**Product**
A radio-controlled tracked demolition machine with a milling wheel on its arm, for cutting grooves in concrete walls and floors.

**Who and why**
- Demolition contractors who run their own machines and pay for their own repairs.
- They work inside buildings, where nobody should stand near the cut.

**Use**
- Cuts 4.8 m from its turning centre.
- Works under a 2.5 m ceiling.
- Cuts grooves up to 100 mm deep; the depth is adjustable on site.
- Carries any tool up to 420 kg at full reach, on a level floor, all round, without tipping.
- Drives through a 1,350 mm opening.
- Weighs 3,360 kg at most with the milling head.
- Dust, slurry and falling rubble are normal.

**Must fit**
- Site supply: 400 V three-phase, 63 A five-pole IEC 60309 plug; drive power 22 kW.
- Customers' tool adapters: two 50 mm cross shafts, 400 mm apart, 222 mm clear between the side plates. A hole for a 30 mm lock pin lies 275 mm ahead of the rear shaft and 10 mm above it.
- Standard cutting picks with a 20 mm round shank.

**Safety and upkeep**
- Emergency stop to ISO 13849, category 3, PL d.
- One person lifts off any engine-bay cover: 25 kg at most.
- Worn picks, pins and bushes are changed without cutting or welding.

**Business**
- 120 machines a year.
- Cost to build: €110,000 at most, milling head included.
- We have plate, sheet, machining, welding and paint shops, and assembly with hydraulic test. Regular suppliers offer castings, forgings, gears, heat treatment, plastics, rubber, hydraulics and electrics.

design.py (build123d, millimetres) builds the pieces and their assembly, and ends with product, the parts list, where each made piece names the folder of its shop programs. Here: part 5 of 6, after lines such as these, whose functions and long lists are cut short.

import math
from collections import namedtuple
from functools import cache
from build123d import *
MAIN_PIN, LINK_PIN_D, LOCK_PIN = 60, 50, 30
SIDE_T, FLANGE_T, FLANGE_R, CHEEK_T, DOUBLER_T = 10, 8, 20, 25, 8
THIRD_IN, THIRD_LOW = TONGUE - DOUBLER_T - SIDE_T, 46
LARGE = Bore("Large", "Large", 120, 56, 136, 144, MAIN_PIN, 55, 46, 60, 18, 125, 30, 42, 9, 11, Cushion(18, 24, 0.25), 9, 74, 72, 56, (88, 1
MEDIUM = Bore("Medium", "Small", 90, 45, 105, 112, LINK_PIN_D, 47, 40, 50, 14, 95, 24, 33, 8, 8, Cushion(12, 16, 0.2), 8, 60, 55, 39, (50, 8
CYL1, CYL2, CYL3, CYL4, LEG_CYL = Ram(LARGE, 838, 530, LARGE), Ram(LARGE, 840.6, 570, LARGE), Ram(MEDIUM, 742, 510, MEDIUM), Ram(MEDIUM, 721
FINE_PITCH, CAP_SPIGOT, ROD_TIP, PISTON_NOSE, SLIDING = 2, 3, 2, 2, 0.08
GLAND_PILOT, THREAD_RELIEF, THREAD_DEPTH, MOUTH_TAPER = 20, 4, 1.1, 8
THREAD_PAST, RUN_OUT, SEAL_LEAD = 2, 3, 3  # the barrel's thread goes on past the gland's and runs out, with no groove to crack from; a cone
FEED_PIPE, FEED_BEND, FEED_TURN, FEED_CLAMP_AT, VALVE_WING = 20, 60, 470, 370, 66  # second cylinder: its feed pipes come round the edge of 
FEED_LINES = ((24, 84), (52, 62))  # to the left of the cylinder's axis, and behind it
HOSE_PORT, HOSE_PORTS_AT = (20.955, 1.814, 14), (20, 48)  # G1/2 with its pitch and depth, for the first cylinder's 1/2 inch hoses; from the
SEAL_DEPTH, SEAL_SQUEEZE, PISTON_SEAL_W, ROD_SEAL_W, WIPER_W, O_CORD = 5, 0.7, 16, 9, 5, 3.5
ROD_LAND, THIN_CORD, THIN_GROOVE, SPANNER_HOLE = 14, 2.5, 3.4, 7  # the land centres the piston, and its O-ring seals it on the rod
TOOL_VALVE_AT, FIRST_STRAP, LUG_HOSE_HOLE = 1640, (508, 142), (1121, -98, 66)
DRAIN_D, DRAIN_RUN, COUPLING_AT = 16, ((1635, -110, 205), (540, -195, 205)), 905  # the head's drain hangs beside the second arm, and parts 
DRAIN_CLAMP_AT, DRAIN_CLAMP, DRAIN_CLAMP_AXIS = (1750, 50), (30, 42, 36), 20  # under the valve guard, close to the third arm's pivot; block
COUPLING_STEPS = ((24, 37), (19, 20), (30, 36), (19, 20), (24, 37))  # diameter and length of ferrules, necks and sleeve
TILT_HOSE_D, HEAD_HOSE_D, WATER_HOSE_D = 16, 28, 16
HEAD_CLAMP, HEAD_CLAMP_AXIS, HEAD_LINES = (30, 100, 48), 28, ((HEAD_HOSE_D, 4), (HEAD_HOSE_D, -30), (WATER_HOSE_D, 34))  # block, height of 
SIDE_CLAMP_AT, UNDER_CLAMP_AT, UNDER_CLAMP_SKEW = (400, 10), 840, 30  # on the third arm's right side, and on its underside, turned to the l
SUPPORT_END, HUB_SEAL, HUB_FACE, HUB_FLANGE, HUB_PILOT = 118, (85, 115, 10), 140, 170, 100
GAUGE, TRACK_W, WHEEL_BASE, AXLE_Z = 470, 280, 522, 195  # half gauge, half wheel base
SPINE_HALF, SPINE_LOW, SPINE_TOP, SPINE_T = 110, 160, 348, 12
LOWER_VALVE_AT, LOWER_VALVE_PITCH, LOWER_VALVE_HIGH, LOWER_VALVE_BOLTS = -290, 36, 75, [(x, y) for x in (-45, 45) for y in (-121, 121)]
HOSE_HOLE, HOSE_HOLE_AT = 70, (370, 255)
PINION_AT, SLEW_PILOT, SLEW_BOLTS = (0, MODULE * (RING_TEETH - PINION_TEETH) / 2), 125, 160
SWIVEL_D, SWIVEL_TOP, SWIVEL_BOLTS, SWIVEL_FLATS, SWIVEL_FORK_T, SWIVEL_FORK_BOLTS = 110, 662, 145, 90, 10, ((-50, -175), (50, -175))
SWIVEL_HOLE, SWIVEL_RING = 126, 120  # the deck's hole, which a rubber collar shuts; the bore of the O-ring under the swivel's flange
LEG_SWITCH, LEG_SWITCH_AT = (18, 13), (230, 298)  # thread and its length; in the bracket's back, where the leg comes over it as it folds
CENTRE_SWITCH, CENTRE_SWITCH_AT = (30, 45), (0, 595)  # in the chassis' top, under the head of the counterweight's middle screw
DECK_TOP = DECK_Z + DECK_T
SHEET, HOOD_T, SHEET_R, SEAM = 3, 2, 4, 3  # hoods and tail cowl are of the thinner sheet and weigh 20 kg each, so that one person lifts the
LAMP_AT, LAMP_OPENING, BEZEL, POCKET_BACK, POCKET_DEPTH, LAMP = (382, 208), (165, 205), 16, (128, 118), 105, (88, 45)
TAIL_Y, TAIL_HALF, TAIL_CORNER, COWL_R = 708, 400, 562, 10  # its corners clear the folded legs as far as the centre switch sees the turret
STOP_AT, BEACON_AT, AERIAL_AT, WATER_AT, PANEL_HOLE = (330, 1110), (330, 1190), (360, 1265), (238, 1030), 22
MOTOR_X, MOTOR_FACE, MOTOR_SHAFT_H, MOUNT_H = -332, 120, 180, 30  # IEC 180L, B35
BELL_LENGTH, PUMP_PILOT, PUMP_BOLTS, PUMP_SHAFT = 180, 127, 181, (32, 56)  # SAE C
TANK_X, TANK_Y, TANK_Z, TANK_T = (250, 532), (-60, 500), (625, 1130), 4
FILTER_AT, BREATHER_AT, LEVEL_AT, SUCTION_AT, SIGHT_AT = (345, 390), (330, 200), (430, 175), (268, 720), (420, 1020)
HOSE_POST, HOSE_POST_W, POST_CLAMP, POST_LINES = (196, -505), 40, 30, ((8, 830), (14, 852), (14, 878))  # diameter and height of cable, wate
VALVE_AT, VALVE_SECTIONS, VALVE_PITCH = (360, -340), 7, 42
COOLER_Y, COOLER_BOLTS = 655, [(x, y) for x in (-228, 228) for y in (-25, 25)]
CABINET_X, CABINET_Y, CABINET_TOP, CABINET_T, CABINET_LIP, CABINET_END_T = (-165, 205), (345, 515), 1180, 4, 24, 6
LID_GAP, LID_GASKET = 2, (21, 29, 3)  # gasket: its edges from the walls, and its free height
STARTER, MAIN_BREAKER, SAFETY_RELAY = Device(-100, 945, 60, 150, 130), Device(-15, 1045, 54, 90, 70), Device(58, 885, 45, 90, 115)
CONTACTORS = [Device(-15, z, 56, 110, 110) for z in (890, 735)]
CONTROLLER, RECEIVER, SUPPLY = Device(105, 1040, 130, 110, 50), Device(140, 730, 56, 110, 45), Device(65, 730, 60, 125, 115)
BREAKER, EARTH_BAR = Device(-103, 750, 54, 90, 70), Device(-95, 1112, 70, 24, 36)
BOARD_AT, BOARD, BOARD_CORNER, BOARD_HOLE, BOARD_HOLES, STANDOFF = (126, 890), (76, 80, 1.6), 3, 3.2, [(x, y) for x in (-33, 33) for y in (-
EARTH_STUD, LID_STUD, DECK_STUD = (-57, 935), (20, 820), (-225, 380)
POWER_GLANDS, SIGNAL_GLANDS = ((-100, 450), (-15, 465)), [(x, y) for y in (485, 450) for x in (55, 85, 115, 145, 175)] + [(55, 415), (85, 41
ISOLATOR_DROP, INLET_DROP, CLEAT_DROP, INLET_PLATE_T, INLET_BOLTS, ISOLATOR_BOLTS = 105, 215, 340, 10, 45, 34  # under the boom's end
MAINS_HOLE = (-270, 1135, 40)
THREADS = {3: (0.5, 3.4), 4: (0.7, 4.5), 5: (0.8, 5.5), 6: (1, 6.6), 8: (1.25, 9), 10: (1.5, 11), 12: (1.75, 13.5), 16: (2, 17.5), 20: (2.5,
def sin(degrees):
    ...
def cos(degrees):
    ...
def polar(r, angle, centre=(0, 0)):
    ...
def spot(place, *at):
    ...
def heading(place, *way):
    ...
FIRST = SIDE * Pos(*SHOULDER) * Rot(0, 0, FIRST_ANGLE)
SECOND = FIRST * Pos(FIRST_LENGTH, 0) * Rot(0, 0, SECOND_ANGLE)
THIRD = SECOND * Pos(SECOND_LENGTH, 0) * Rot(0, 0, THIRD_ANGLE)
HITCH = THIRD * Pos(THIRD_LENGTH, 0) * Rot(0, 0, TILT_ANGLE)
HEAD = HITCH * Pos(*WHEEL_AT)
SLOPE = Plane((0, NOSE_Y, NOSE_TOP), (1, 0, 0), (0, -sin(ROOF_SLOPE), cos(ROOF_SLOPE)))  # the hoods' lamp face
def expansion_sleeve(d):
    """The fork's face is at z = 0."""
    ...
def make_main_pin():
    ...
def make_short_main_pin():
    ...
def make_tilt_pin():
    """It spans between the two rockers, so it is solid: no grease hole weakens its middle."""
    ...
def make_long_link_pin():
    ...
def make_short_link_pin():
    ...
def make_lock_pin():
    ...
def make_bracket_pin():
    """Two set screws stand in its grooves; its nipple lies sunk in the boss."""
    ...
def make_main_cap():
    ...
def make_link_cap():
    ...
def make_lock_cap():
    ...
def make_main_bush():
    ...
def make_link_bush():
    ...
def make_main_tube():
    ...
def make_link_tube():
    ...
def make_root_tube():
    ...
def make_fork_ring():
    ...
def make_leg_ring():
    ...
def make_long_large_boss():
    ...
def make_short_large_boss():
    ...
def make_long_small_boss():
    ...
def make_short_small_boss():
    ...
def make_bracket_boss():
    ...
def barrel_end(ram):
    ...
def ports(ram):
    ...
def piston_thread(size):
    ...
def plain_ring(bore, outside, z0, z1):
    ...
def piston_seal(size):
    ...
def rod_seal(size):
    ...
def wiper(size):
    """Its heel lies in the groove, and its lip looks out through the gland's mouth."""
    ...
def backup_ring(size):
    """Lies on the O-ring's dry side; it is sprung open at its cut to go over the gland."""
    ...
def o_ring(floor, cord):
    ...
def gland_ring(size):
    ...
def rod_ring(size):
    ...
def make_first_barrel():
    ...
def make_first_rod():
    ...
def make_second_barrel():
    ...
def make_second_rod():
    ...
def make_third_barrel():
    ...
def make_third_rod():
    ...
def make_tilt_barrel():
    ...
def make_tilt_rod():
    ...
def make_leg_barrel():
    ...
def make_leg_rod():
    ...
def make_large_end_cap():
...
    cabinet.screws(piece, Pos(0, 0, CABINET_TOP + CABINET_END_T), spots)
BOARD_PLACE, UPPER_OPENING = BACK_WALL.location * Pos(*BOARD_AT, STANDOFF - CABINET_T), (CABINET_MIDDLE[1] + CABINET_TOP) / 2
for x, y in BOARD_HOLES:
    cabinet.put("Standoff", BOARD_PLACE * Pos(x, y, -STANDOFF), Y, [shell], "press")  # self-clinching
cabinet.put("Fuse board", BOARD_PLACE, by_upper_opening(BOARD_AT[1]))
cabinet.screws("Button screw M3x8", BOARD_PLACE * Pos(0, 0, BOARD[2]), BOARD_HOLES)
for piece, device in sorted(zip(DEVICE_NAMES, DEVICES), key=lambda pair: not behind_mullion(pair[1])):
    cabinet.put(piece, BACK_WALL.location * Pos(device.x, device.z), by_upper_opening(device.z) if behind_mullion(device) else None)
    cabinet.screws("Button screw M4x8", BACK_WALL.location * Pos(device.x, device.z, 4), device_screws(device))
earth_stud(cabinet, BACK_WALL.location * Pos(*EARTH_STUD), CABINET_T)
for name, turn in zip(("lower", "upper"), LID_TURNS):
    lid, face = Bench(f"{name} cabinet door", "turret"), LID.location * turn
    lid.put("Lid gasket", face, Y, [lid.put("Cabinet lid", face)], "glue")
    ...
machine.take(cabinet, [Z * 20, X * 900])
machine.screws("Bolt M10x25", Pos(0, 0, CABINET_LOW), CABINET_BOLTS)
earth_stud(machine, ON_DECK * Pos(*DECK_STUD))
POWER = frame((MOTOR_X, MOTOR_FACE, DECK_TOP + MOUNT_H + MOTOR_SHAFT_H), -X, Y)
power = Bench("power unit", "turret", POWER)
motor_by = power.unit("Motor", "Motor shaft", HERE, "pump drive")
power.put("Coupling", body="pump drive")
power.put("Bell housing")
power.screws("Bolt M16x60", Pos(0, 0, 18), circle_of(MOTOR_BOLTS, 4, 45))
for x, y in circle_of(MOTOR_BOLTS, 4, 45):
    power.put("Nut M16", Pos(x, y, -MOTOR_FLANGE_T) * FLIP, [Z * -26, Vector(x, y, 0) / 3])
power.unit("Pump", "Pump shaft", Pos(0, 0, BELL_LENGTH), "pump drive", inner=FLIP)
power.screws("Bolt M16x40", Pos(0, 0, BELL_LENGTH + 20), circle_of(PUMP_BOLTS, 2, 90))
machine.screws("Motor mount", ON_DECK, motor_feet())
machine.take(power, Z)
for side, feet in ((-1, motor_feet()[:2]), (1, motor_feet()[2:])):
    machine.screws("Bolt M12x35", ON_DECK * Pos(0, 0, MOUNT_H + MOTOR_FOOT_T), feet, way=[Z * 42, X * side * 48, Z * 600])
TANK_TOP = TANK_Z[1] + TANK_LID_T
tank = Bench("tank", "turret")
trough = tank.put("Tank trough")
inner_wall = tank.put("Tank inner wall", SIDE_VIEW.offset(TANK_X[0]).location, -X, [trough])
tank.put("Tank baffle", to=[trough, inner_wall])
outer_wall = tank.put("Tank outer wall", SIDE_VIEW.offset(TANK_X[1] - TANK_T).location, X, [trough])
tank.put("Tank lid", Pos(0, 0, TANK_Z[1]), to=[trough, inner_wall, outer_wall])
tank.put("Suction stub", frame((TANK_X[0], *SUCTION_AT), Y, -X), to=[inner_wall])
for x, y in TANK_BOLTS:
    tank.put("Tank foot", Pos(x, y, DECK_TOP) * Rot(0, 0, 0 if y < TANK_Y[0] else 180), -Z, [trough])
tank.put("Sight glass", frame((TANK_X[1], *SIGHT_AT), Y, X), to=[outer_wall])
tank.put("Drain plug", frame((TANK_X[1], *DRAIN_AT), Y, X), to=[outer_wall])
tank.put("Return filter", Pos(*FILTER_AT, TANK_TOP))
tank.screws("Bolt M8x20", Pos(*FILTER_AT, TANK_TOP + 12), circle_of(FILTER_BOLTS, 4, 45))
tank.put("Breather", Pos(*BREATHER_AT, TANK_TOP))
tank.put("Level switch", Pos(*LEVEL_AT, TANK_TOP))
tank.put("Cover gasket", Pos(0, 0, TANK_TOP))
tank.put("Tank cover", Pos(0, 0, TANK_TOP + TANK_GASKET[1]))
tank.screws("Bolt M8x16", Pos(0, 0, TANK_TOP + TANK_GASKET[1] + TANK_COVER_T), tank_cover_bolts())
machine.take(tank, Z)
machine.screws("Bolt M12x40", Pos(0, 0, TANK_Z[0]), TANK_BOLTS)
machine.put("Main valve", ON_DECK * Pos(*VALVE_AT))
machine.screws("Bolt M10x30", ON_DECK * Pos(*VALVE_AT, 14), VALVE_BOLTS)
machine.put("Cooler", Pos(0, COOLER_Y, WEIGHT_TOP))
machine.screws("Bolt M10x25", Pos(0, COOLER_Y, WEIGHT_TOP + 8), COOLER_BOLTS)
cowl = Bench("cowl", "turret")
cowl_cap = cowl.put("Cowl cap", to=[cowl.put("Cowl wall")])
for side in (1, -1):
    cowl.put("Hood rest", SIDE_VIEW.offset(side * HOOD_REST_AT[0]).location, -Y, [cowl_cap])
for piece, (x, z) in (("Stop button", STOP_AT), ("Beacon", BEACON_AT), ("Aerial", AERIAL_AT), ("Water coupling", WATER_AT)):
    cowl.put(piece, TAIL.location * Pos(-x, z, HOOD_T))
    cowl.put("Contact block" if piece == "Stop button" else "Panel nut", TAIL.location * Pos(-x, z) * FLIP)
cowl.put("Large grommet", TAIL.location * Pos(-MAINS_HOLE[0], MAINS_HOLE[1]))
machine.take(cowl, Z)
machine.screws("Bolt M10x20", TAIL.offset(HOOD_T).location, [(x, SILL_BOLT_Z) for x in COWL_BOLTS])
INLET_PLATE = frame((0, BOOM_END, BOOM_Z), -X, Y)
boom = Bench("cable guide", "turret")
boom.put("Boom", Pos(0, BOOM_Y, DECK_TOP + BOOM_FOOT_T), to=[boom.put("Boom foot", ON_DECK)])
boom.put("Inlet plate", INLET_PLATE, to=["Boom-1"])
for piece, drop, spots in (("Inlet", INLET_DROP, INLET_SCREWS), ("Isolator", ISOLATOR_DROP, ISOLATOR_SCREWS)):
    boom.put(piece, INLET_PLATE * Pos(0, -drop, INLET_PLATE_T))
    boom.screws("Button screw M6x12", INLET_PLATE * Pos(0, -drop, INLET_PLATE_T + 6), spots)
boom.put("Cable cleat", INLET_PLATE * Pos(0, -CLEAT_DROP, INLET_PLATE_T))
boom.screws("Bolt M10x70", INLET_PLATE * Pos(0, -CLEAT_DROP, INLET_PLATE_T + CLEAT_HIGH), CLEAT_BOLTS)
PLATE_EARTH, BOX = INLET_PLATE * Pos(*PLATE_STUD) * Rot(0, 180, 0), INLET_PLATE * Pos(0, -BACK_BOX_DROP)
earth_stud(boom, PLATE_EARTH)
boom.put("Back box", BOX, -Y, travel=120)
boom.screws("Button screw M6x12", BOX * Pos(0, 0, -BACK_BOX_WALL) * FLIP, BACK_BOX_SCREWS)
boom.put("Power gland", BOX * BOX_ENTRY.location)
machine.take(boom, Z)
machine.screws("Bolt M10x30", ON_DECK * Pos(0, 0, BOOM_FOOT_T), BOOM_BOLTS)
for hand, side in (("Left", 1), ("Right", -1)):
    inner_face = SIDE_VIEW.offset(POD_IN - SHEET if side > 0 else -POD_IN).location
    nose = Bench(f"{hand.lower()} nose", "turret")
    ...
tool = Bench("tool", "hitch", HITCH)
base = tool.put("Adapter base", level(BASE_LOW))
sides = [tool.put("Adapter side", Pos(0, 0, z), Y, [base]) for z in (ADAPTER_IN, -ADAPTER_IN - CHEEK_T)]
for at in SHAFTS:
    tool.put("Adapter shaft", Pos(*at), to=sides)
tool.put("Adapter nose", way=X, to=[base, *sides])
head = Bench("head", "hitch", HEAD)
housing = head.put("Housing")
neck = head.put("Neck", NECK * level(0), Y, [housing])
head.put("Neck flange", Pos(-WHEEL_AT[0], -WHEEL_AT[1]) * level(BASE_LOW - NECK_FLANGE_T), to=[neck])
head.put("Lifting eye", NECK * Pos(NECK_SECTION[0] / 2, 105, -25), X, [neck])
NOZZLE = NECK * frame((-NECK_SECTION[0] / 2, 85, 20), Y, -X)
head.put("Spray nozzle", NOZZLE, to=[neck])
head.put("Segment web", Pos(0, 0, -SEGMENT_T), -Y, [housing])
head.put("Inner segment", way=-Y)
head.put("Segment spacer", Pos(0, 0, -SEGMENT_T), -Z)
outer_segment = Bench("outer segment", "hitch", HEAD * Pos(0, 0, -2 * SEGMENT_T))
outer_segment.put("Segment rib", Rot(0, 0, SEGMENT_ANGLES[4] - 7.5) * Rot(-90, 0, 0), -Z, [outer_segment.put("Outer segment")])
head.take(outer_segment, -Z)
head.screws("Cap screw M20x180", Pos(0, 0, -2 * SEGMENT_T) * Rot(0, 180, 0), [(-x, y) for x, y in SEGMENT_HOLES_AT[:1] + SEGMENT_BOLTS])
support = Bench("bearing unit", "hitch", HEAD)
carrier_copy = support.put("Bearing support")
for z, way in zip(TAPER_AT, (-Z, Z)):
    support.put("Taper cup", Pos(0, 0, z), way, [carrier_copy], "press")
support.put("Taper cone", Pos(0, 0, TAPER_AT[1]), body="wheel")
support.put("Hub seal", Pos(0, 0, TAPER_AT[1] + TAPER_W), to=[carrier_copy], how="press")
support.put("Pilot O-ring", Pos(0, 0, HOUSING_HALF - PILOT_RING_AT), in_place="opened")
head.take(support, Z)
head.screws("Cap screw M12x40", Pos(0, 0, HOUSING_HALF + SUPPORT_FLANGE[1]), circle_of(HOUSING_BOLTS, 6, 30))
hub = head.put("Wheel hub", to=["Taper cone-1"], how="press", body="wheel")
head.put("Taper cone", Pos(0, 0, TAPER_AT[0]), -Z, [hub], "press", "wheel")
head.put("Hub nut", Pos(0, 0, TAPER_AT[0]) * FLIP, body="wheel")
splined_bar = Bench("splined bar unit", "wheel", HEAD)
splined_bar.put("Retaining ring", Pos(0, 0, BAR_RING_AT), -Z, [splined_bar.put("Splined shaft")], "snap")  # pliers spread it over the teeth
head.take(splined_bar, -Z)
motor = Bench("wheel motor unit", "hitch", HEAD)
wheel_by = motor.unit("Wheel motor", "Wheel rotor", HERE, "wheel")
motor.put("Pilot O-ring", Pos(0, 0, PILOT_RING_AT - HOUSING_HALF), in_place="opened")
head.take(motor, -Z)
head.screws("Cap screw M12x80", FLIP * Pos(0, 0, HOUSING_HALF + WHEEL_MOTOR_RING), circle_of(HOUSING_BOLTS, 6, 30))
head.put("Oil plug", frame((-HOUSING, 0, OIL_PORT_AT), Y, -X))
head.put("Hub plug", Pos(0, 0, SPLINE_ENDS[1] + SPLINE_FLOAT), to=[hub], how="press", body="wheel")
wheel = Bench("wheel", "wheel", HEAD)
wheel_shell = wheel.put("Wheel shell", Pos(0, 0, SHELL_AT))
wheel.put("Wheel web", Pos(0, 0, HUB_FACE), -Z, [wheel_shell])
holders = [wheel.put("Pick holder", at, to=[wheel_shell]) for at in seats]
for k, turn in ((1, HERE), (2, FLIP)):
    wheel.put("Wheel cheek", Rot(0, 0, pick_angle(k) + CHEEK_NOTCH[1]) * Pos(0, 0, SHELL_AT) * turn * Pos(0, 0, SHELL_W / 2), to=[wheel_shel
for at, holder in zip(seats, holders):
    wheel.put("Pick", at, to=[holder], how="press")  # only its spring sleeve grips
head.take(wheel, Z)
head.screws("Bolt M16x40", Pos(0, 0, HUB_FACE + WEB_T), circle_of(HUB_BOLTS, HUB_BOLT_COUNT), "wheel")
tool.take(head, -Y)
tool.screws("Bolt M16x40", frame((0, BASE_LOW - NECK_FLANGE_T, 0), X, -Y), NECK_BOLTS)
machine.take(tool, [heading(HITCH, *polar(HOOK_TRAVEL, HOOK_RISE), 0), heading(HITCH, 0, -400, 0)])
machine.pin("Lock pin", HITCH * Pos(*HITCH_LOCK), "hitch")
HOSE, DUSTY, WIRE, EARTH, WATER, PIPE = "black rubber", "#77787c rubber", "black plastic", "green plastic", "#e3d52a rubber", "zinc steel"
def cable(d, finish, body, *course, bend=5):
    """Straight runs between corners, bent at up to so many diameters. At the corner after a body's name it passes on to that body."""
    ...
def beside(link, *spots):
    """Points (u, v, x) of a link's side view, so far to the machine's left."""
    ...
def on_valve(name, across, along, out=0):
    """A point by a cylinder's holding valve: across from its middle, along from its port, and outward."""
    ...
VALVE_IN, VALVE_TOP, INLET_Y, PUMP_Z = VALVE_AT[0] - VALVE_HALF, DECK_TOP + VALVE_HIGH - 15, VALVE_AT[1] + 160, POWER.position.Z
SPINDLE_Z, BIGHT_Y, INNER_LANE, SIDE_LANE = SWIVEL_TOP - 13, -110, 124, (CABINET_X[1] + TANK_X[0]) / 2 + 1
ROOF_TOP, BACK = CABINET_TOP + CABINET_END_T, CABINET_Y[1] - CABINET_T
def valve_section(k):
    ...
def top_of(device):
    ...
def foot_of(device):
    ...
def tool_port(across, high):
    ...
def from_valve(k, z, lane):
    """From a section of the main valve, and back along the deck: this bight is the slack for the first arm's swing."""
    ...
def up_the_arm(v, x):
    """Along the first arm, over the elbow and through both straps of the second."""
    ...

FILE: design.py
def to_tool_valve(line, v, x, across, high):
    """Forward to the clamp by the first arm's pivot, and back in a bight: over 600 mm of line, to a strap that is 450 mm from the clamp at most."""
    z, y, end = POST_LINES[line][1], HOSE_POST[1] + POST_CLAMP / 2, tool_port(across, high)
    return [(234, 40, z), (234, -90, z), (268, -230, z), (268, y, z), (INNER_LANE, y, z), "first arm", (INNER_LANE, -170 + 1.2 * v, z - 40), *beside(FIRST, (FIRST_STRAP[0] - 60, FIRST_STRAP[1] + v, INNER_LANE)),
            *up_the_arm(v, x)[1:], *beside(SECOND, (1300, 110 + v, 118), (1470, 110 + high, end.X + 10)), end]


def lay_pipes():
    """Steel pipes from each holding valve to the rod end: 22 x 2.5 and 16 x 2, in which the oil stays under 7 m/s."""
    for name, (_, ram, _) in RAMS.items():
        cable(ram.size.pipe, PIPE, f"{name} barrel", on_valve(name, 0, valve_end(ram.size)), on_valve(name, 0, ports(ram)[1] - ports(ram)[0] - ram.size.port))


def lay_undercarriage():
    """Leg cylinders, travel motors with their case drains, and the lower valve. All of the valve's fittings are reached through the belly's opening."""
    face, low, leg_hose_z, bracket_hose_z = SPINE_TOP - LOWER_VALVE_HIGH, 176, 290, 304
    rise_from, rise_to = 605, 660  # the leg hoses rise steeply from the belly: that corner is their slack for folding the legs
    lower_section = lambda k: LOWER_VALVE_AT + (k - 2.5) * LOWER_VALVE_PITCH
    for k, (name, view, *_) in enumerate(LEGS):
        side, way = math.copysign(1, spot(view, *X).X), math.copysign(1, view.position.Y)
        for port, lane, offset in ((25, 66, 10), (45, 84, -10)):
            y, end = lower_section(k), on_valve(name, 0, valve_start(MEDIUM)) + Y * way * offset
            run = [(side * port, y, low), (side * lane, y + 110, low), (side * lane, rise_from, low)] if way > 0 else [(side * port, y, low), (side * port, -rise_from, low)]
            cable(13, HOSE, "chassis", (side * port, y, face), *run, (side * port, way * rise_to, leg_hose_z), (side * port, end.Y, leg_hose_z - 5), f"{name} barrel", (side * 205, end.Y, bracket_hose_z + 4), end, bend=4)
    for k, side in ((4, 1), (5, -1)):
        for port, lane, offset, motor in ((27, 47, 14, 285), (47, 68, -10, 318)):
            y, z = HOSE_HOLE_AT[0] + offset, low + 32
            cable(18, HOSE, "chassis", (side * port, lower_section(k), face), (side * port, lower_section(k), z), (side * lane, 90, z), (side * lane, y, HOSE_HOLE_AT[1]), (side * 170, y, HOSE_HOLE_AT[1]),
                  (side * motor, y - 12, AXLE_Z + 15), (side * motor, WHEEL_BASE - 73, AXLE_Z + 15), bend=3.4)
        y, z = HOSE_HOLE_AT[0], HOSE_HOLE_AT[1] + 21
        cable(10, HOSE, "chassis", (side * 20, SWIVEL_D / 2 - 4, 290), (side * 20, y, z), (side * 170, y, z), (side * 300, y, z - 15), (side * 300, WHEEL_BASE - 52, AXLE_Z + 54), bend=4)
    inlet = lower_section(5.5) + 25
    for x in (-20, 20):
        cable(22, PIPE, "chassis", (x, 4 - SWIVEL_D / 2, 322), (x, inlet, 322))
    cable(8, WIRE, "chassis", (0, -30, 255), (0, -80, 255), (0, -115, 298), (0, inlet, 298), bend=4)


def lay_oil_supply():
    """Pump, tank, cooler, swivel, slew motor, case drains and first cylinder. The pump's lines pass behind the cabinet, and the suction hose well before it, so that its lids come off."""
    inlet = POWER * Pos(0, 0, BELL_LENGTH) * PUMP_INLET.location
    port, way = spot(inlet, 0, 0, PUMP_INLET_LENGTH), heading(inlet, *Z)
    cable(48, HOSE, "turret", (TANK_X[0] - 40, *SUCTION_AT), (100, *SUCTION_AT), port + way * (SUCTION_AT[0] - port.Y) / way.Y, port, bend=3.5)
    cable(28, HOSE, "turret", (MOTOR_X - 35, 450, PUMP_Z + 70), (MOTOR_X - 35, 450, 1030), (-170, 570, 990), (-60, 570, 945), (SIDE_LANE, 570, 945), (SIDE_LANE, 330, 1010), (222, -110, 1010),
          (VALVE_AT[0], INLET_Y, 1010), (VALVE_AT[0], INLET_Y, VALVE_TOP), bend=3.2)
    cable(10, HOSE, "turret", (MOTOR_X + 45, 450, PUMP_Z + 110), (MOTOR_X + 45, 450, 990), (-200, 545, 900), (SIDE_LANE, 545, 900), (SIDE_LANE, 310, 970), (SIDE_LANE, -110, 970), (VALVE_IN + 20, INLET_Y, 950),
          (VALVE_IN + 20, INLET_Y, VALVE_TOP), bend=4)
    cable(28, HOSE, "turret", (VALVE_AT[0] + 45, INLET_Y, VALVE_TOP), (465, -150, 1172), (478, 500, 1176), (450, COOLER_Y - 22, 1045), (205, COOLER_Y - 22, 1045), bend=3.5)
    cable(28, HOSE, "turret", (205, COOLER_Y, TANK_TOP + 45), (FILTER_AT[0], COOLER_Y, TANK_TOP + 45), (FILTER_AT[0], FILTER_AT[1] + 52, TANK_TOP + 45), bend=3.5)
    cable(22, HOSE, "turret", (VALVE_IN, valve_section(7), 632), (205, valve_section(7), 632), (205, 0, SPINDLE_Z), (SWIVEL_D / 2, 0, SPINDLE_Z), bend=3.6)
    cable(22, HOSE, "turret", (46, 29, SPINDLE_Z), (185, 29, SPINDLE_Z), (165, 205, 665), (160, 205, TANK_TOP + 70), (FILTER_AT[0] - 45, FILTER_AT[1] - 26, TANK_TOP + 45), bend=3.6)
    for z in (760, 785):
        cable(16, HOSE, "turret", (VALVE_IN, valve_section(6), z - 15), (228, valve_section(6), z - 15), (226, PINION_AT[1], z), (42, PINION_AT[1], z), bend=3.5)
    drain = lambda k: [(FILTER_AT[0] - 20 + 18 * k, FILTER_AT[1] - 95 - 18 * k, TANK_TOP + 22), (FILTER_AT[0] - 20 + 18 * k, FILTER_AT[1] - 48, TANK_TOP + 22)]
    cable(10, HOSE, "turret", (53, 14, SPINDLE_Z + 6), (135, 14, SPINDLE_Z + 22), (135, 230, 690), (125, 235, 800), (125, 295, TANK_TOP + 22), *drain(0), bend=4)
    cable(10, HOSE, "turret", (0, PINION_AT[1] + 28, DECK_TOP + 245), (0, PINION_AT[1] + 90, DECK_TOP + 245), (90, 277, TANK_TOP + 22), *drain(1), bend=4)
    cable(14, HOSE, "turret", (MOTOR_X + 20, 360, PUMP_Z + 70), (MOTOR_X + 20, 360, 1060), (-205, 535, 1130), (200, 535, TANK_TOP + 58), (*polar(52, 135, FILTER_AT), TANK_TOP + 58), bend=3.4)
    for z, along in zip((680, 706), HOSE_PORTS_AT):
        end = on_valve("first", -LARGE.valve[0] / 2, along)
        cable(20, HOSE, "turret", (VALVE_IN, valve_section(5), z), (200, valve_section(5), z), "first barrel", (200, end.Y, end.Z + 45), end, bend=3.6)


def lay_second_cylinder():
    """Second cylinder: two steel pipes, 20 x 2.5, swing with the barrel and come round the first arm's edge.
    From their ends 5/8 inch hoses hang free past the foot pin to the valve, with a bight that is the slack for both swings."""
    base, y = RAMS["second"][0], valve_section(3)
    for (across, behind), z, bight, by_pin in zip(FEED_LINES, (712, 740), ((126, -120, 690), (180, -100, 680)), ((338, 91, 148), (335, 116, 194))):
        at, lane = lambda x, along: spot(base, -x, -behind, along), across + 2 * FEED_BEND
        cable(FEED_PIPE, PIPE, "second barrel", at(across, ports(CYL2)[0] + valve_end(LARGE)), at(across, FEED_TURN), at(lane, FEED_TURN), at(lane, FEED_CLAMP_AT), bend=FEED_BEND / FEED_PIPE)
        cable(24, HOSE, "turret", (VALVE_IN, y, z), (132, y, z), "first arm", bight, *beside(FIRST, by_pin), "second barrel", at(lane, FEED_CLAMP_AT - 140), at(lane, FEED_CLAMP_AT), bend=3.2)


def lay_third_cylinder():
    """Third cylinder: through the second arm's lug."""
    for z, x, v, offset in ((660, 142, -44, -9), (690, 162, -44, 9)):
        end = on_valve("third", -MEDIUM.valve[0] / 2, 22 + offset)
        cable(16, DUSTY, "turret", *from_valve(2, z, 146), *up_the_arm(v, x), "third barrel", (x + 22, end.Y, end.Z), end, bend=3.6)


def lay_tilt_cylinder():
    """Tilt cylinder: a loop from the second arm's upper strap to the clamp on the third, which is the slack for that arm's whole swing."""
    for z, v, offset in ((762, -22, -1), (782, -2, 1)):
        clamp = [spot(THIRD * CLAMP, along, offset * 15, 20) for along in (-95, 95)]
        cable(TILT_HOSE_D, DUSTY, "turret", *from_valve(1, z, 172), *up_the_arm(v, 162), *beside(SECOND, (1380, v - 62, 125 + 9 * offset), (1620 + 10 * offset, -100, 125 + 9 * offset)),
              "third arm", *beside(SECOND, (1470, -665, 150 + 9 * offset)), *beside(THIRD, (545, -55, 160 + 9 * offset), (365, -98 + 12 * offset, 118 + 9 * offset)), *sorted(clamp, key=lambda p: p.Z),
              *beside(THIRD, (310 + 14 * offset, 185, 112 + 12 * offset)), "tilt barrel", on_valve("tilt", 17 * offset, 200 + 14 * offset, 14), on_valve("tilt", 17 * offset, valve_end(MEDIUM)), bend=9)


def along_third_arm(line, out):
    """Through both clamps on the third arm, and so far out of the second. That one turns the head's lines to the motor's side, so that their bights hang clear of the wheel."""
    across, half = HEAD_LINES[line][1], HEAD_CLAMP[0] / 2
    edge = (THIRD_IN + SIDE_T + HEAD_CLAMP_AXIS - across * cos(UNDER_CLAMP_SKEW)) / sin(UNDER_CLAMP_SKEW)
    return [spot(THIRD * hold, along, across, HEAD_CLAMP_AXIS) for hold, runs in ((SIDE_HOLD, (-90, -half, half, 60)), (UNDER_HOLD, (-edge, -half, half, out))) for along in runs]


def lay_head_hoses():
    """Milling head: oil, water and the tool valve's drain. The oil hoses start farthest behind the first arm's pivot, so their bight is the deepest."""
    y = valve_section(4)
    for z, lane, dip, bight, v, across, high in ((655, 170, (138, -195, 626), (162, 130, 830), 22, 16, 36), (690, 180, (168, -180, 635), (200, 55, 795), 52, -14, 66)):
        end = tool_port(across, high)
        cable(28, DUSTY, "turret", (VALVE_IN, y, z), (lane, y, z), dip, "first arm", bight, *up_the_arm(v, 160), *beside(SECOND, (1230, 110 + high, 130), (1420, 100 + high, end.X)), end, bend=8)
    cable(14, HOSE, "turret", (FILTER_AT[0] - 48, FILTER_AT[1] + 20, TANK_TOP + 35), (SIDE_LANE, 370, TANK_TOP + 35), (SIDE_LANE, 310, 1110), (192, 240, 1050), (195, 150, 885), *to_tool_valve(2, -18, 143, 24, 74))
    cable(14, HOSE, "turret", (WATER_AT[0], TAIL_Y - 26, WATER_AT[1]), (WATER_AT[0], 615, WATER_AT[1]), (WATER_AT[0], 615, 850), (230, 200, 860), *to_tool_valve(1, 2, 143, -22, 26))
    for line, (offset, lane) in enumerate(((1, 0), (-1, 30))):
        port = spot(HEAD, offset * MOTOR_PORTS[0], MOTOR_PORTS[1], MOTOR_PORTS[2])
        x = port.X
        cable(HEAD_HOSE_D, HOSE, "second arm", spot(SECOND * TOOL_VALVE, 120, 0, 50 + 15 * offset), *beside(SECOND, (1880, 135 + lane, -60), (1985, 120 + lane, -175)), "third arm", *beside(THIRD, (95, lane + 25, -175)), *along_third_arm(1 - line, 92),
              "hitch", *beside(HITCH, (-175 - lane, -260, 45), (-150 - lane, -750, 55), (-45 - lane, -1270, 40), (85 - lane, -1210, 180)),
              *beside(HEAD, (-335 - lane, 10, x + 25), (-300 - lane, 185, x + 5), (-130, 235 + lane / 2, x), (offset * MOTOR_PORTS[0], 190 + lane / 2, x)), port, bend=9)
    cable(WATER_HOSE_D, WATER, "second arm", spot(SECOND * TOOL_VALVE, 90, -32, 40), *beside(SECOND, (1760, 125, -135), (1930, 40, -200)), "third arm", *beside(THIRD, (100, 85, -210)), *along_third_arm(2, 75),
          "hitch", *beside(HITCH, (-215, -170, -10), (-440, -80, 0), (-570, -300, 0), (-400, -560, 0), (-190, -720, 0)), spot(HEAD * NOZZLE, 0, 0, 140), spot(HEAD * NOZZLE, 0, 0, 30), bend=14)


def lay_head_drain():
    """The wheel motor's case drain is held only by its clamp near the third arm's pivot, and by its port. All between hangs free, the quick coupling too,
    outside third arm, hitch and adapter: this one bight is the slack for the whole swings of both third arm and tilt. It follows the head, and is fast to nothing on the hitch."""
    clamp = [spot(SECOND * DRAIN_HOLD, along, 0, DRAIN_CLAMP_AXIS) for along in (-95, -DRAIN_CLAMP[0] / 2, DRAIN_CLAMP[0] / 2, 110)]
    drain_top, drain_low = beside(SECOND, *DRAIN_RUN)
    down = (drain_low - drain_top).normalized()
    at = coupling = drain_top + down * COUPLING_AT
    for d, length in COUPLING_STEPS:  # ISO 16028 size 10, drawn as sleeves on the hose
        cable(d, PIPE, "hitch", at, at + down * length)
        at += down * length
    cable(DRAIN_D, HOSE, "second arm", spot(SECOND * TOOL_VALVE, 105, 32, 65), *clamp, drain_top, "hitch", coupling, drain_low, *beside(SECOND, (350, -225, 185), (380, -385, 170)),
          *beside(HEAD, (-690, -370, 160), (-620, 20, 150), (-300, 200, 150), (0, 240, 178), (0, 68, 178)), bend=14)

def lay_mains():
    """Mains and earth."""
    (motor_gland, mains_gland), earth_gland, (upper, lower) = POWER_GLANDS, SIGNAL_GLANDS[-1], CONTACTORS
    in_box, entry = lambda x, y, z: spot(INLET_PLATE, x, y, z), spot(BOX * BOX_ENTRY.location, 0, 0, 0)
    cable(14, WIRE, "turret", in_box(0, 29 - INLET_DROP, -10), in_box(0, -32 - ISOLATOR_DROP, -10))
    cable(6, EARTH, "turret", in_box(-20, -INLET_DROP, -20), in_box(-20, -INLET_DROP, -55), in_box(PLATE_STUD[0], -150, -75), in_box(PLATE_STUD[0], -85, -50), in_box(PLATE_STUD[0], -85, -5), spot(PLATE_EARTH, 0, 18, 5), bend=4)
    cable(22, WIRE, "turret", (-10, entry.Y + 12, entry.Z), (-40, entry.Y, entry.Z), (MAINS_HOLE[0], entry.Y, entry.Z), (MAINS_HOLE[0], 580, entry.Z), (-190, 540, ROOF_TOP + 115), (*mains_gland, ROOF_TOP + 115),
          (*mains_gland, top_of(MAIN_BREAKER)), bend=3.5)
    cable(16, WIRE, "turret", (*mains_gland, foot_of(MAIN_BREAKER)), (*mains_gland, top_of(upper)))
    cable(16, WIRE, "turret", (upper.x, 425, foot_of(upper)), (upper.x, 425, top_of(lower)))
    cable(14, WIRE, "turret", (lower.x, 425, foot_of(lower)), (lower.x, 425, 626), (STARTER.x - 15, 425, 626), (STARTER.x - 15, 425, foot_of(STARTER)), bend=3.5)
    cable(22, WIRE, "turret", (*motor_gland, top_of(STARTER)), (*motor_gland, ROOF_TOP + 108), (-290, 300, ROOF_TOP + 90), (MOTOR_X, 200, 1040), spot(POWER, 0, 215, -90), bend=3.5)
    cable(7, WIRE, "turret", (MAIN_BREAKER.x - 20, 470, foot_of(MAIN_BREAKER)), (MAIN_BREAKER.x - 20, 470, 975), (-57, 470, 945), (-57, 470, 845), (BREAKER.x, 470, 830), (BREAKER.x, 470, top_of(BREAKER)), bend=4)
    cable(7, WIRE, "turret", (BREAKER.x, 470, foot_of(BREAKER)), (BREAKER.x, 470, 635), (SUPPLY.x, 470, 635), (SUPPLY.x, 470, foot_of(SUPPLY)), bend=4)
    bar = lambda x, z=0: (EARTH_BAR.x + x, 498, EARTH_BAR.z + z)
    cable(6, EARTH, "turret", (mains_gland[0] - 12, mains_gland[1], CABINET_TOP - 3), (mains_gland[0] - 15, mains_gland[1] + 15, EARTH_BAR.z + 5), bar(50, 5), bar(35, 5), bend=4)
    cable(6, EARTH, "turret", (motor_gland[0], motor_gland[1] + 12, CABINET_TOP - 3), (motor_gland[0], motor_gland[1] + 15, EARTH_BAR.z), (motor_gland[0], BACK - EARTH_BAR.depth + 15, EARTH_BAR.z), bend=4)
    cable(6, EARTH, "turret", (EARTH_BAR.x + 30, 495, foot_of(EARTH_BAR)), (EARTH_STUD[0], 495, 1070), (EARTH_STUD[0], BACK - 5, 1000), (EARTH_STUD[0], BACK - 5, EARTH_STUD[1] + 18), bend=4)
    lower_lug, upper_lug = (spot(LID.location * turn * Pos(*LID_STUD) * FLIP, 0, 18, 5) for turn in LID_TURNS)
    cable(6, EARTH, "turret", bar(-35, -6), (-152, 490, 1100), (-148, 470, 700), (-148, 362, 700), (lower_lug.X, 362, 700), lower_lug - Z * 40, lower_lug, bend=4)
    cable(6, EARTH, "turret", bar(-35, 6), (-153, 498, 1118), (-153, 400, 1090), (-120, 362, 1090), (upper_lug.X, 362, 1090), upper_lug + Z * 40, upper_lug, bend=3.5)
    cable(6, EARTH, "turret", (EARTH_BAR.x - 26, BACK - EARTH_BAR.depth + 15, EARTH_BAR.z), (*earth_gland, EARTH_BAR.z), (*earth_gland, ROOF_TOP + 60), (DECK_STUD[0], DECK_STUD[1] + 65, ROOF_TOP + 60),
          (DECK_STUD[0], DECK_STUD[1] + 65, DECK_TOP + 5), (DECK_STUD[0], DECK_STUD[1] + 18, DECK_TOP + 5), bend=4)


def lay_signals():
    """24 V and signals."""
    terminal = lambda k: spot(BOARD_PLACE, -22.5 + 15 * k, -38, BOARD[2] + 4)
    rear_glands, front_glands, relay = SIGNAL_GLANDS[:5], SIGNAL_GLANDS[5:11], SAFETY_RELAY
    under = lambda k, drop: terminal(k) - Z * drop
    through = lambda gland, high: [(*gland, top_of(CONTROLLER) - 40 * (gland in front_glands)), (*gland, ROOF_TOP + high)]
    cable(6, WIRE, "turret", (SUPPLY.x + 22, terminal(0).Y, top_of(SUPPLY)), (SUPPLY.x + 22, terminal(0).Y, 812), under(0, 20), terminal(0), bend=4)
    cable(5, WIRE, "turret", terminal(1), under(1, 32), (relay.x + 14, 460, 820), (relay.x + 14, 460, foot_of(relay)), bend=4)
    cable(5, WIRE, "turret", terminal(2), under(2, 28), (terminal(2).X, 450, 824), (terminal(2).X, 450, 940), (terminal(2).X, 480, 960), (terminal(2).X, 480, foot_of(CONTROLLER)))
    cable(7, WIRE, "turret", (SUPPLY.x + 24, 425, top_of(SUPPLY)), (SUPPLY.x + 24, 425, 920), (SUPPLY.x + 24, 480, 955), (SUPPLY.x + 24, 480, foot_of(CONTROLLER)))
    cable(5, WIRE, "turret", (RECEIVER.x + 22, 485, top_of(RECEIVER)), (RECEIVER.x + 36, 485, 830), (RECEIVER.x + 36, 485, 940), (RECEIVER.x + 20, 485, 965), (RECEIVER.x + 20, 485, foot_of(CONTROLLER)))
    cable(7, WIRE, "turret", (relay.x + 14, 440, foot_of(relay)), (relay.x + 14, 440, 812), (RECEIVER.x - 15, 485, 812), (RECEIVER.x - 15, 485, top_of(RECEIVER)), bend=3.5)  # stop contacts and start
    for contactor, y in zip(CONTACTORS, (430, 445)):  # coil and mirror contact
        end = foot_of(contactor) if contactor.z > relay.z else top_of(contactor)
        cable(6, WIRE, "turret", (relay.x - 12, y, foot_of(relay)), (relay.x - 12, y, 812), (contactor.x + 18, y, 812), (contactor.x + 18, y, end), bend=3.5)
    cable(6, WIRE, "turret", (relay.x, 485, top_of(relay)), (relay.x, 485, foot_of(CONTROLLER)))  # the valve outputs' supply
    cable(5, WIRE, "turret", (CONTROLLER.x - 55, 485, top_of(CONTROLLER)), (CONTROLLER.x - 62, 485, 1118), (10, 420, 1118), (STARTER.x + 20, 415, 1118), (STARTER.x + 20, 415, top_of(STARTER)), bend=4)
    on_tail = lambda at, high: [(at[0], 580, high), (at[0], 630, at[1]), (at[0], TAIL_Y - 26, at[1])]
    up_from_board = lambda k, gland: [terminal(k), under(k, 38), (gland[0], gland[1] - 12, under(k, 38).Z), (*gland, 960), (*gland, ROOF_TOP + 60)]
    cable(7, WIRE, "turret", (relay.x + 10, 440, top_of(relay)), (relay.x + 10, 440, 975), (*front_glands[1], 1030), (*front_glands[1], ROOF_TOP + 60), (240, 540, ROOF_TOP + 60), (STOP_AT[0], 570, 1150),
          (STOP_AT[0], 610, STOP_AT[1]), (STOP_AT[0], TAIL_Y - 52, STOP_AT[1]))  # both channels to the button
    for side, gland in ((-1, front_glands[2]), (1, front_glands[3])):
        wall = SLOPE.location * Pos(side * LAMP_AT[0], LAMP_AT[1], HOOD_T) * LAMP_WALL.location
        cable(7, WIRE, "turret", *up_from_board(3, gland), (gland[0], 378, ROOF_TOP + 52), (side * 200, 378, ROOF_TOP + 52), (side * 275, 280, ROOF_TOP + 50), (side * 280, -130, 1190), spot(wall, 0, 0, -70), wall.position)
    cable(5, WIRE, "turret", (RECEIVER.x + 10, 475, top_of(RECEIVER)), (RECEIVER.x + 10, 470, 815), (*front_glands[4], 860), (*front_glands[4], ROOF_TOP + 50), (AERIAL_AT[0], 510, ROOF_TOP + 60), *on_tail(AERIAL_AT, AERIAL_AT[1]))
    cable(8, WIRE, "turret", (front_glands[0][0], BACK - CONTROLLER.depth + 3, top_of(CONTROLLER) - 25), (*front_glands[0], 1120), (*front_glands[0], ROOF_TOP + 85), (175, 330, ROOF_TOP + 85), (180, 150, ROOF_TOP + 60), (172, 150, 830), *to_tool_valve(0, 20, 134, 0, 78))
    cable(9, WIRE, "turret", *through(rear_glands[3], 100), (290, 300, ROOF_TOP + 90), (268, -110, 1180), (VALVE_AT[0] - 30, valve_section(6), 900), (VALVE_AT[0], valve_section(6), VALVE_TOP + 55))
    cable(8, WIRE, "turret", *through(rear_glands[0], 75), (-90, 380, ROOF_TOP + 75), (-125, 220, ROOF_TOP + 75), (-130, 220, 660), (-135, 15, SPINDLE_Z), (-53, 15, SPINDLE_Z))
    cable(8, WIRE, "turret", *through(rear_glands[1], 65), (75, 555, ROOF_TOP + 65), (75, 560, 1060), (53, COOLER_Y - 85, WEIGHT_TOP + 240))
    cable(6, WIRE, "turret", *through(rear_glands[2], 80), (300, 470, ROOF_TOP + 80), (LEVEL_AT[0], 290, 1240), (*LEVEL_AT, 1225), (*LEVEL_AT, TANK_TOP + 40))
    cable(6, WIRE, "turret", (front_glands[5][0], BACK - CONTROLLER.depth + 3, top_of(CONTROLLER) - 40), (*front_glands[5], top_of(CONTROLLER) - 40), (*front_glands[5], ROOF_TOP + 70), (*FILTER_AT, ROOF_TOP + 80), (*FILTER_AT, TANK_TOP + 85))
    cable(6, WIRE, "turret", (CONTROLLER.x + 58, rear_glands[4][1], top_of(CONTROLLER)), (*rear_glands[4], 1140), (*rear_glands[4], ROOF_TOP + 65), *on_tail(BEACON_AT, ROOF_TOP + 65))
    sensor, gland = RAMS["first"][0] * on_barrel(LARGE, ports(CYL1)[0]) * sensor_port(LARGE).location, SIGNAL_GLANDS[11]
    cable(5, WIRE, "turret", (gland[0] + 15, BACK - CONTROLLER.depth + 3, top_of(CONTROLLER) - 40), (gland[0] + 15, gland[1], top_of(CONTROLLER) - 40), (*gland, 1130), (*gland, ROOF_TOP + 42), (-80, 362, ROOF_TOP + 38),
          (-112, 205, ROOF_TOP + 38), (-112, 205, 860), "first barrel", (-78, 20, 950), spot(sensor, 0, 0, 56), spot(sensor, 0, 0, 40), bend=4)


def lay_interlocks():
    """The five switches of the undercarriage, to the lower valve's bus node."""
    node, lane, high = LOWER_VALVE_AT, 88, SPINE_TOP - 12
    for at in LEG_SWITCHES:
        end = spot(at, 0, 0, 20)
        side, way = math.copysign(1, end.X), math.copysign(1, end.Y)
        y = end.Y + way * 16
        cable(4, WIRE, "chassis", end, (end.X, y, end.Z), (side * 180, y, 262), (side * 68, y, 262), (side * 68, way * 720, 262), (side * lane, way * 640, high), (side * lane, node + way * 100, high),
              (side * 55, node + way * 100, high), bend=4)
    x, y = CENTRE_SWITCH_AT
    cable(4, WIRE, "chassis", (x, y, SPINE_TOP - 20), (x, y, SPINE_TOP - 45), (75, y - 100, high - 10), (75, node + 120, high - 10), (55, node + 120, high - 10), bend=4)


for lay in (lay_pipes, lay_undercarriage, lay_oil_supply, lay_second_cylinder, lay_third_cylinder, lay_tilt_cylinder, lay_head_hoses, lay_head_drain, lay_mains, lay_signals, lay_interlocks):
    lay()


# ---------------------------------------------------------------- the product

S355, S235 = "structural steel S355", "mild steel S235"
YELLOW, GREY, SILVER, SLATE, DARK = "#e6b91e paint", "#898e97 paint", "#b4b8bd paint", "#5b5f68 paint", "#37373d paint"
RED, BLUE, TAN = "#cf5a5a paint", "#2d4d94 paint", "#d3b384 paint"

def copies(name, piece):
    return [place * piece for place in places[name]]


def tapped(d, spots, start, end, plane=Plane.XY, pitch=None, male=False):
    return [{"male": male, "d": d, "pitch": pitch or THREADS[d][0], "from": numbers(plane.from_local_coords((*at, start))), "to": numbers(plane.from_local_coords((*at, end)))} for at in spots]


def stud(d, pitch, length):
    return tapped(d, [(0, 0)], 0, -length, pitch=pitch, male=True)


def cut_threads():
    """The fine threads by which made pieces screw together."""
    fine = lambda d, start, end, male=False: tapped(d, [(0, 0)], start, end, pitch=FINE_PITCH, male=male)
    threads = {}
    for kind, ram in (("First", CYL1), ("Second", CYL2), ("Third", CYL3), ("Tilt", CYL4), ("Leg", LEG_CYL)):
        size = ram.size
        threads[f"{kind} barrel"] = fine(size.thread, barrel_end(ram), barrel_end(ram) - size.screwed - THREAD_PAST)
        threads[f"{size.name} gland"] = fine(size.thread, -THREAD_RELIEF, -size.screwed, True)
        threads[f"{kind} rod"] = fine(size.rod_thread, *piston_thread(size), True)
        threads[f"{size.name} piston"] = fine(size.rod_thread, *piston_thread(size))
    return threads


def made(material, finish, *names):
    threads = cut_threads()
    return {name: {"folder": name.lower().replace(" ", "_"), "material": material, "finish": finish, **({"threads": threads[name]} if name in threads else {})} for name in names}


def bought(what, finish, grams, threads=None, **words):
    return {"bought": what, "finish": finish, "grams": grams, **({"threads": threads} if threads else {}), **words}


if __name__ == "__main__":
    assembly = Compound(children=[
        *copies("First arm side", make_first_arm_side()),  # First arm side
        *copies("First arm front", make_first_arm_front()),  # First arm front
        *copies("First arm back", make_first_arm_back()),  # First arm back
        *copies("First arm lug", make_first_arm_lug()),  # First arm lug
        *copies("Second arm side", make_second_arm_side()),  # Second arm side
        *copies("Second arm front", make_second_arm_front()),  # Second arm front
        *copies("Second arm back", make_second_arm_back()),  # Second arm back
        *copies("Second arm lug", make_second_arm_lug()),  # Second arm lug
        *copies("Second arm rib", make_second_arm_rib()),  # Second arm rib
        *copies("Hose strap", make_hose_strap()),  # Hose strap
        *copies("Deep hose strap", make_deep_hose_strap()),  # Deep hose strap
        *copies("Valve hoop", make_valve_hoop()),  # Valve hoop
        *copies("Hose fender", make_hose_fender()),  # Hose fender
        *copies("Crane lug", make_crane_lug()),  # Crane lug
        *copies("Third arm side", make_third_arm_side()),  # Third arm side
        *copies("Third arm doubler", make_third_arm_doubler()),  # Third arm doubler
        *copies("Third arm top", make_third_arm_top()),  # Third arm top
        *copies("Third arm bottom", make_third_arm_bottom()),  # Third arm bottom
        *copies("Main tube", make_main_tube()),  # Main tube
        *copies("Link tube", make_link_tube()),  # Link tube
        *copies("Fork ring", make_fork_ring()),  # Fork ring
        *copies("Leg ring", make_leg_ring()),  # Leg ring
        *copies("Long large boss", make_long_large_boss()),  # Long large boss
        *copies("Short large boss", make_short_large_boss()),  # Short large boss
        *copies("Long small boss", make_long_small_boss()),  # Long small boss
        *copies("Short small boss", make_short_small_boss()),  # Short small boss
        *copies("Right leg half", make_right_leg_half()),  # Right leg half
        *copies("Left leg half", make_left_leg_half()),  # Left leg half
        *copies("Leg floor", make_leg_floor()),  # Leg floor
        *copies("Leg cover", make_leg_cover()),  # Leg cover
        *copies("Rocker", make_rocker()),  # Rocker
        *copies("Link body", make_link_body()),  # Link body
        *copies("Bracket face", make_bracket_face()),  # Bracket face
        *copies("Bracket back", make_bracket_back()),  # Bracket back
        *copies("Bracket top", make_bracket_top()),  # Bracket top
        *copies("Bracket floor", make_bracket_floor()),  # Bracket floor
        *copies("Root tube", make_root_tube()),  # Root tube
        *copies("Bracket boss", make_bracket_boss()),  # Bracket boss
        *copies("Belly", make_belly()),  # Belly
        *copies("Belly cover", make_belly_cover()),  # Belly cover
        *copies("Spine side", make_spine_side()),  # Spine side
        *copies("Chassis top", make_chassis_top()),  # Chassis top
        *copies("Cross web", make_cross_web()),  # Cross web
        *copies("Slew drum", make_slew_drum()),  # Slew drum
        *copies("Ring seat", make_ring_seat()),  # Ring seat
        *copies("Track beam side", make_track_beam_side()),  # Track beam side
        *copies("Track beam top", make_track_beam_top()),  # Track beam top
        *copies("Bulkhead", make_bulkhead()),  # Bulkhead
        *copies("Drive plate", make_drive_plate()),  # Drive plate
        *copies("Deck", make_deck()),  # Deck
        *copies("Turret cheek", make_turret_cheek()),  # Turret cheek
        *copies("Swivel fork", make_swivel_fork()),  # Swivel fork
        *copies("Fork pad", make_fork_pad()),  # Fork pad
        *copies("Hose post", make_hose_post()),  # Hose post
        *copies("Foot", make_foot()),  # Foot
        *copies("Hitch cheek", make_hitch_cheek()),  # Hitch cheek
        *copies("Hitch floor", make_hitch_floor()),  # Hitch floor
        *copies("Adapter base", make_adapter_base()),  # Adapter base
        *copies("Adapter side", make_adapter_side()),  # Adapter side
        *copies("Adapter shaft", make_adapter_shaft()),  # Adapter shaft
        *copies("Adapter nose", make_adapter_nose()),  # Adapter nose
        *copies("Neck", make_neck()),  # Neck
        *copies("Neck flange", make_neck_flange()),  # Neck flange
        *copies("Lifting eye", make_lifting_eye()),  # Lifting eye
        *copies("Housing", make_housing()),  # Housing
        *copies("Segment web", make_segment_web()),  # Segment web
        *copies("Segment spacer", make_segment_spacer()),  # Segment spacer
        *copies("Inner segment", make_inner_segment()),  # Inner segment
        *copies("Outer segment", make_outer_segment()),  # Outer segment
        *copies("Segment rib", make_segment_rib()),  # Segment rib
        *copies("Wheel shell", make_wheel_shell()),  # Wheel shell
        *copies("Wheel web", make_wheel_web()),  # Wheel web
        *copies("Wheel cheek", make_wheel_cheek()),  # Wheel cheek
        *copies("First barrel", make_first_barrel()),  # First barrel
        *copies("Second barrel", make_second_barrel()),  # Second barrel
        *copies("Third barrel", make_third_barrel()),  # Third barrel
        *copies("Tilt barrel", make_tilt_barrel()),  # Tilt barrel
        *copies("Leg barrel", make_leg_barrel()),  # Leg barrel
        *copies("Large end cap", make_large_end_cap()),  # Large end cap
        *copies("Medium end cap", make_medium_end_cap()),  # Medium end cap
        *copies("Large eye", make_large_eye()),  # Large eye
        *copies("Small eye", make_small_eye()),  # Small eye
        *copies("Tilt eye", make_tilt_eye()),  # Tilt eye
        *copies("Large saddle", make_large_saddle()),  # Large saddle
        *copies("Medium saddle", make_medium_saddle()),  # Medium saddle
        *copies("Large carrier", make_large_carrier()),  # Large carrier
        *copies("Medium carrier", make_medium_carrier()),  # Medium carrier
        *copies("Large shelf", make_large_shelf()),  # Large shelf
        *copies("Medium shelf", make_medium_shelf()),  # Medium shelf
        *copies("First rod", make_first_rod()),  # First rod
        *copies("Second rod", make_second_rod()),  # Second rod
        *copies("Third rod", make_third_rod()),  # Third rod
        *copies("Tilt rod", make_tilt_rod()),  # Tilt rod
        *copies("Leg rod", make_leg_rod()),  # Leg rod
        *copies("Low weight", make_low_weight()),  # Low weight
        *copies("Large barrel guard", make_large_barrel_guard()),  # Large barrel guard
        *copies("Medium barrel guard", make_medium_barrel_guard()),  # Medium barrel guard
        *copies("Second rod guard", make_second_rod_guard()),  # Second rod guard
        *copies("Third rod guard", make_third_rod_guard()),  # Third rod guard
        *copies("Tilt rod guard", make_tilt_rod_guard()),  # Tilt rod guard
        *copies("Tongue doubler", make_tongue_doubler()),  # Tongue doubler
        *copies("Left hood side", make_left_hood_side()),  # Left hood side
        *copies("Right hood side", make_right_hood_side()),  # Right hood side
        *copies("Left hood roof", make_left_hood_roof()),  # Left hood roof
        *copies("Right hood roof", make_right_hood_roof()),  # Right hood roof
        *copies("Hood rim", make_hood_rim()),  # Hood rim
        *copies("Left nose front", make_left_nose_front()),  # Left nose front
        *copies("Right nose front", make_right_nose_front()),  # Right nose front
        *copies("Left nose side", make_left_nose_side()),  # Left nose side
        *copies("Right nose side", make_right_nose_side()),  # Right nose side
        *copies("Nose return", make_nose_return()),  # Nose return
        *copies("Nose foot", make_nose_foot()),  # Nose foot
        *copies("Hood lug", make_hood_lug()),  # Hood lug
        *copies("Hood rest", make_hood_rest()),  # Hood rest
        *copies("Cowl wall", make_cowl_wall()),  # Cowl wall
        *copies("Cowl cap", make_cowl_cap()),  # Cowl cap
        *copies("Cabinet shell", make_cabinet_shell()),  # Cabinet shell
        *copies("Cabinet rail", make_cabinet_rail()),  # Cabinet rail
        *copies("Cabinet mullion", make_cabinet_mullion()),  # Cabinet mullion
        *copies("Cabinet floor", make_cabinet_floor()),  # Cabinet floor
        *copies("Cabinet roof", make_cabinet_roof()),  # Cabinet roof
        *copies("Cabinet lid", make_cabinet_lid()),  # Cabinet lid
        *copies("Rub strip", make_rub_strip()),  # Rub strip
        *copies("Rub bead", make_rub_bead()),  # Rub bead
        *copies("Screen", make_screen()),  # Screen
        *copies("Valve guard", make_valve_guard()),  # Valve guard
        *copies("Counterweight", make_counterweight()),  # Counterweight
        *copies("Corner weight", make_corner_weight()),  # Corner weight
        *copies("Boom", make_boom()),  # Boom
        *copies("Boom foot", make_boom_foot()),  # Boom foot
        *copies("Inlet plate", make_inlet_plate()),  # Inlet plate
        *copies("Tank trough", make_tank_trough()),  # Tank trough
        *copies("Tank inner wall", make_tank_inner_wall()),  # Tank inner wall
        *copies("Tank outer wall", make_tank_outer_wall()),  # Tank outer wall
        *copies("Tank lid", make_tank_lid()),  # Tank lid
        *copies("Tank baffle", make_tank_baffle()),  # Tank baffle

        *copies("Tank cover", make_tank_cover()),  # Tank cover
        *copies("Cover gasket", make_cover_gasket()),  # Cover gasket
        *copies("Tank foot", make_tank_foot()),  # Tank foot
        *copies("Suction stub", make_suction_stub()),  # Suction stub
        *copies("Main pin", make_main_pin()),  # Main pin
        *copies("Short main pin", make_short_main_pin()),  # Short main pin
        *copies("Tilt pin", make_tilt_pin()),  # Tilt pin
        *copies("Long link pin", make_long_link_pin()),  # Long link pin
        *copies("Short link pin", make_short_link_pin()),  # Short link pin
        *copies("Lock pin", make_lock_pin()),  # Lock pin
        *copies("Bracket pin", make_bracket_pin()),  # Bracket pin
        *copies("Pick holder", make_pick_holder()),  # Pick holder
        *copies("Pinion", make_pinion()),  # Pinion
        *copies("Splined shaft", make_splined_shaft()),  # Splined shaft
        *copies("Wheel hub", make_wheel_hub()),  # Wheel hub
        *copies("Main cap", make_main_cap()),  # Main cap
        *copies("Link cap", make_link_cap()),  # Link cap
        *copies("Lock cap", make_lock_cap()),  # Lock cap
        *copies("Bearing support", make_bearing_support()),  # Bearing support
        *copies("Sprocket", make_sprocket()),  # Sprocket
        *copies("Main bush", make_main_bush()),  # Main bush
        *copies("Link bush", make_link_bush()),  # Link bush
        *copies("Large eye bush", make_large_eye_bush()),  # Large eye bush
        *copies("Small eye bush", make_small_eye_bush()),  # Small eye bush
        *copies("Tilt eye bush", make_tilt_eye_bush()),  # Tilt eye bush
        *copies("Large piston", make_large_piston()),  # Large piston
        *copies("Medium piston", make_medium_piston()),  # Medium piston
        *copies("Large gland", make_large_gland()),  # Large gland
        *copies("Medium gland", make_medium_gland()),  # Medium gland
        *copies("Lamp pocket", make_lamp_pocket()),  # Lamp pocket
        *copies("Fuse board", make_fuse_board()),  # Fuse board
        *copies("Turret ring", make_fork_ring()),  # Turret ring
        *copies("Turret boss", make_long_large_boss()),  # Turret boss
        *copies("Track", make_track()),  # Track
        *copies("Travel motor", make_travel_motor()),  # Travel motor
        *copies("Travel hub", make_travel_hub()),  # Travel hub
        *copies("Idler yoke", make_idler_yoke()),  # Idler yoke
        *copies("Idler", make_idler()),  # Idler
        *copies("Roller axle", make_roller_axle()),  # Roller axle
        *copies("Roller", make_roller()),  # Roller
        *copies("Foot pad", make_foot_pad()),  # Foot pad
        *copies("Lower valve", make_lower_valve()),  # Lower valve
        *copies("Swivel body", make_swivel_body()),  # Swivel body
        *copies("Swivel spindle", make_swivel_spindle()),  # Swivel spindle
        *copies("Swivel O-ring", o_ring(SWIVEL_RING, THIN_CORD)),  # Swivel O-ring
        *copies("Swivel collar", make_swivel_collar()),  # Swivel collar
        *copies("Leg switch", proximity_switch(*LEG_SWITCH)),  # Leg switch
        *copies("Centre switch", proximity_switch(*CENTRE_SWITCH)),  # Centre switch
        *copies("Load sensor", make_load_sensor()),  # Load sensor
        *copies("Inner ring", make_inner_ring()),  # Inner ring
        *copies("Outer ring", make_outer_ring()),  # Outer ring
        *copies("Slew motor", make_slew_motor()),  # Slew motor
        *copies("Slew shaft", make_slew_shaft()),  # Slew shaft
        *copies("Motor", make_motor()),  # Motor
        *copies("Motor shaft", make_motor_shaft()),  # Motor shaft
        *copies("Motor mount", make_motor_mount()),  # Motor mount
        *copies("Coupling", make_coupling()),  # Coupling
        *copies("Bell housing", make_bell_housing()),  # Bell housing
        *copies("Pump", make_pump()),  # Pump
        *copies("Pump shaft", make_pump_shaft()),  # Pump shaft
        *copies("Sight glass", make_sight_glass()),  # Sight glass
        *copies("Return filter", make_return_filter()),  # Return filter
        *copies("Breather", make_breather()),  # Breather
        *copies("Level switch", make_level_switch()),  # Level switch
        *copies("Main valve", make_main_valve()),  # Main valve
        *copies("Cooler", make_cooler()),  # Cooler
        *copies("Large holding valve", holding_valve(LARGE)),  # Large holding valve
        *copies("Second holding valve", holding_valve(LARGE, VALVE_WING)),  # Second holding valve
        *copies("Medium holding valve", holding_valve(MEDIUM)),  # Medium holding valve
        *copies("Large port elbow", port_elbow(LARGE)),  # Large port elbow
        *copies("Medium port elbow", port_elbow(MEDIUM)),  # Medium port elbow
        *copies("Large pipe clamp", pipe_clamp(LARGE)),  # Large pipe clamp
        *copies("Second pipe clamp", pipe_clamp(LARGE, FEED_LINES)),  # Second pipe clamp
        *copies("Medium pipe clamp", pipe_clamp(MEDIUM)),  # Medium pipe clamp
        *copies("Guard glide", make_guard_glide()),  # Guard glide
        *copies("Tool valve", make_tool_valve()),  # Tool valve
        *copies("Spray nozzle", make_spray_nozzle()),  # Spray nozzle
        *copies("Large grommet", grommet(MAINS_HOLE[2], 22)),  # Large grommet
        *copies("Lug grommet", grommet(LUG_HOSE_HOLE[2], LUG_HOSE_HOLE[2] - 6, SIDE_T)),  # Lug grommet
        *copies("Spine grommet", grommet(HOSE_HOLE, HOSE_HOLE - 6, SPINE_T)),  # Spine grommet
        *copies("Drain plug", make_drain_plug()),  # Drain plug
        *copies("Lid gasket", make_lid_gasket()),  # Lid gasket
        *copies("Lid spacer", plain_ring(4.3, 9, 0, LID_GAP)),  # Lid spacer
        *copies("Hose clamp", make_hose_clamp()),  # Hose clamp
        *copies("Drain clamp", make_drain_clamp()),  # Drain clamp
        *copies("Head line clamp", make_head_line_clamp()),  # Head line clamp
        *copies("Clamp boss", make_clamp_boss()),  # Clamp boss
        *copies("Line clamp", make_line_clamp()),  # Line clamp
        *copies("Deck plug", make_deck_plug()),  # Deck plug
        *copies("Large piston seal", piston_seal(LARGE)),  # Large piston seal
        *copies("Medium piston seal", piston_seal(MEDIUM)),  # Medium piston seal
        *copies("Large rod seal", rod_seal(LARGE)),  # Large rod seal
        *copies("Small rod seal", rod_seal(MEDIUM)),  # Small rod seal
        *copies("Large wiper", wiper(LARGE)),  # Large wiper
        *copies("Small wiper", wiper(MEDIUM)),  # Small wiper
        *copies("Large O-ring", gland_ring(LARGE)),  # Large O-ring
        *copies("Medium O-ring", gland_ring(MEDIUM)),  # Medium O-ring
        *copies("Large back-up ring", backup_ring(LARGE)),  # Large back-up ring
        *copies("Medium back-up ring", backup_ring(MEDIUM)),  # Medium back-up ring
        *copies("Large rod O-ring", rod_ring(LARGE)),  # Large rod O-ring
        *copies("Small rod O-ring", rod_ring(MEDIUM)),  # Small rod O-ring
        *copies("Main sleeve", expansion_sleeve(MAIN_PIN)),  # Main sleeve
        *copies("Link sleeve", expansion_sleeve(LINK_PIN_D)),  # Link sleeve
        *copies("Grease nipple", make_grease_nipple()),  # Grease nipple
        *copies("Taper cup", make_taper_cup()),  # Taper cup
        *copies("Taper cone", make_taper_cone()),  # Taper cone
        *copies("Hub seal", plain_ring(HUB_SEAL[0] - 2 * SEAL_SQUEEZE, HUB_SEAL[1] + SEAL_PRESS, 0, HUB_SEAL[2])),  # Hub seal
        *copies("Pilot O-ring", o_ring(PILOT_GROOVE, THIN_CORD)),  # Pilot O-ring
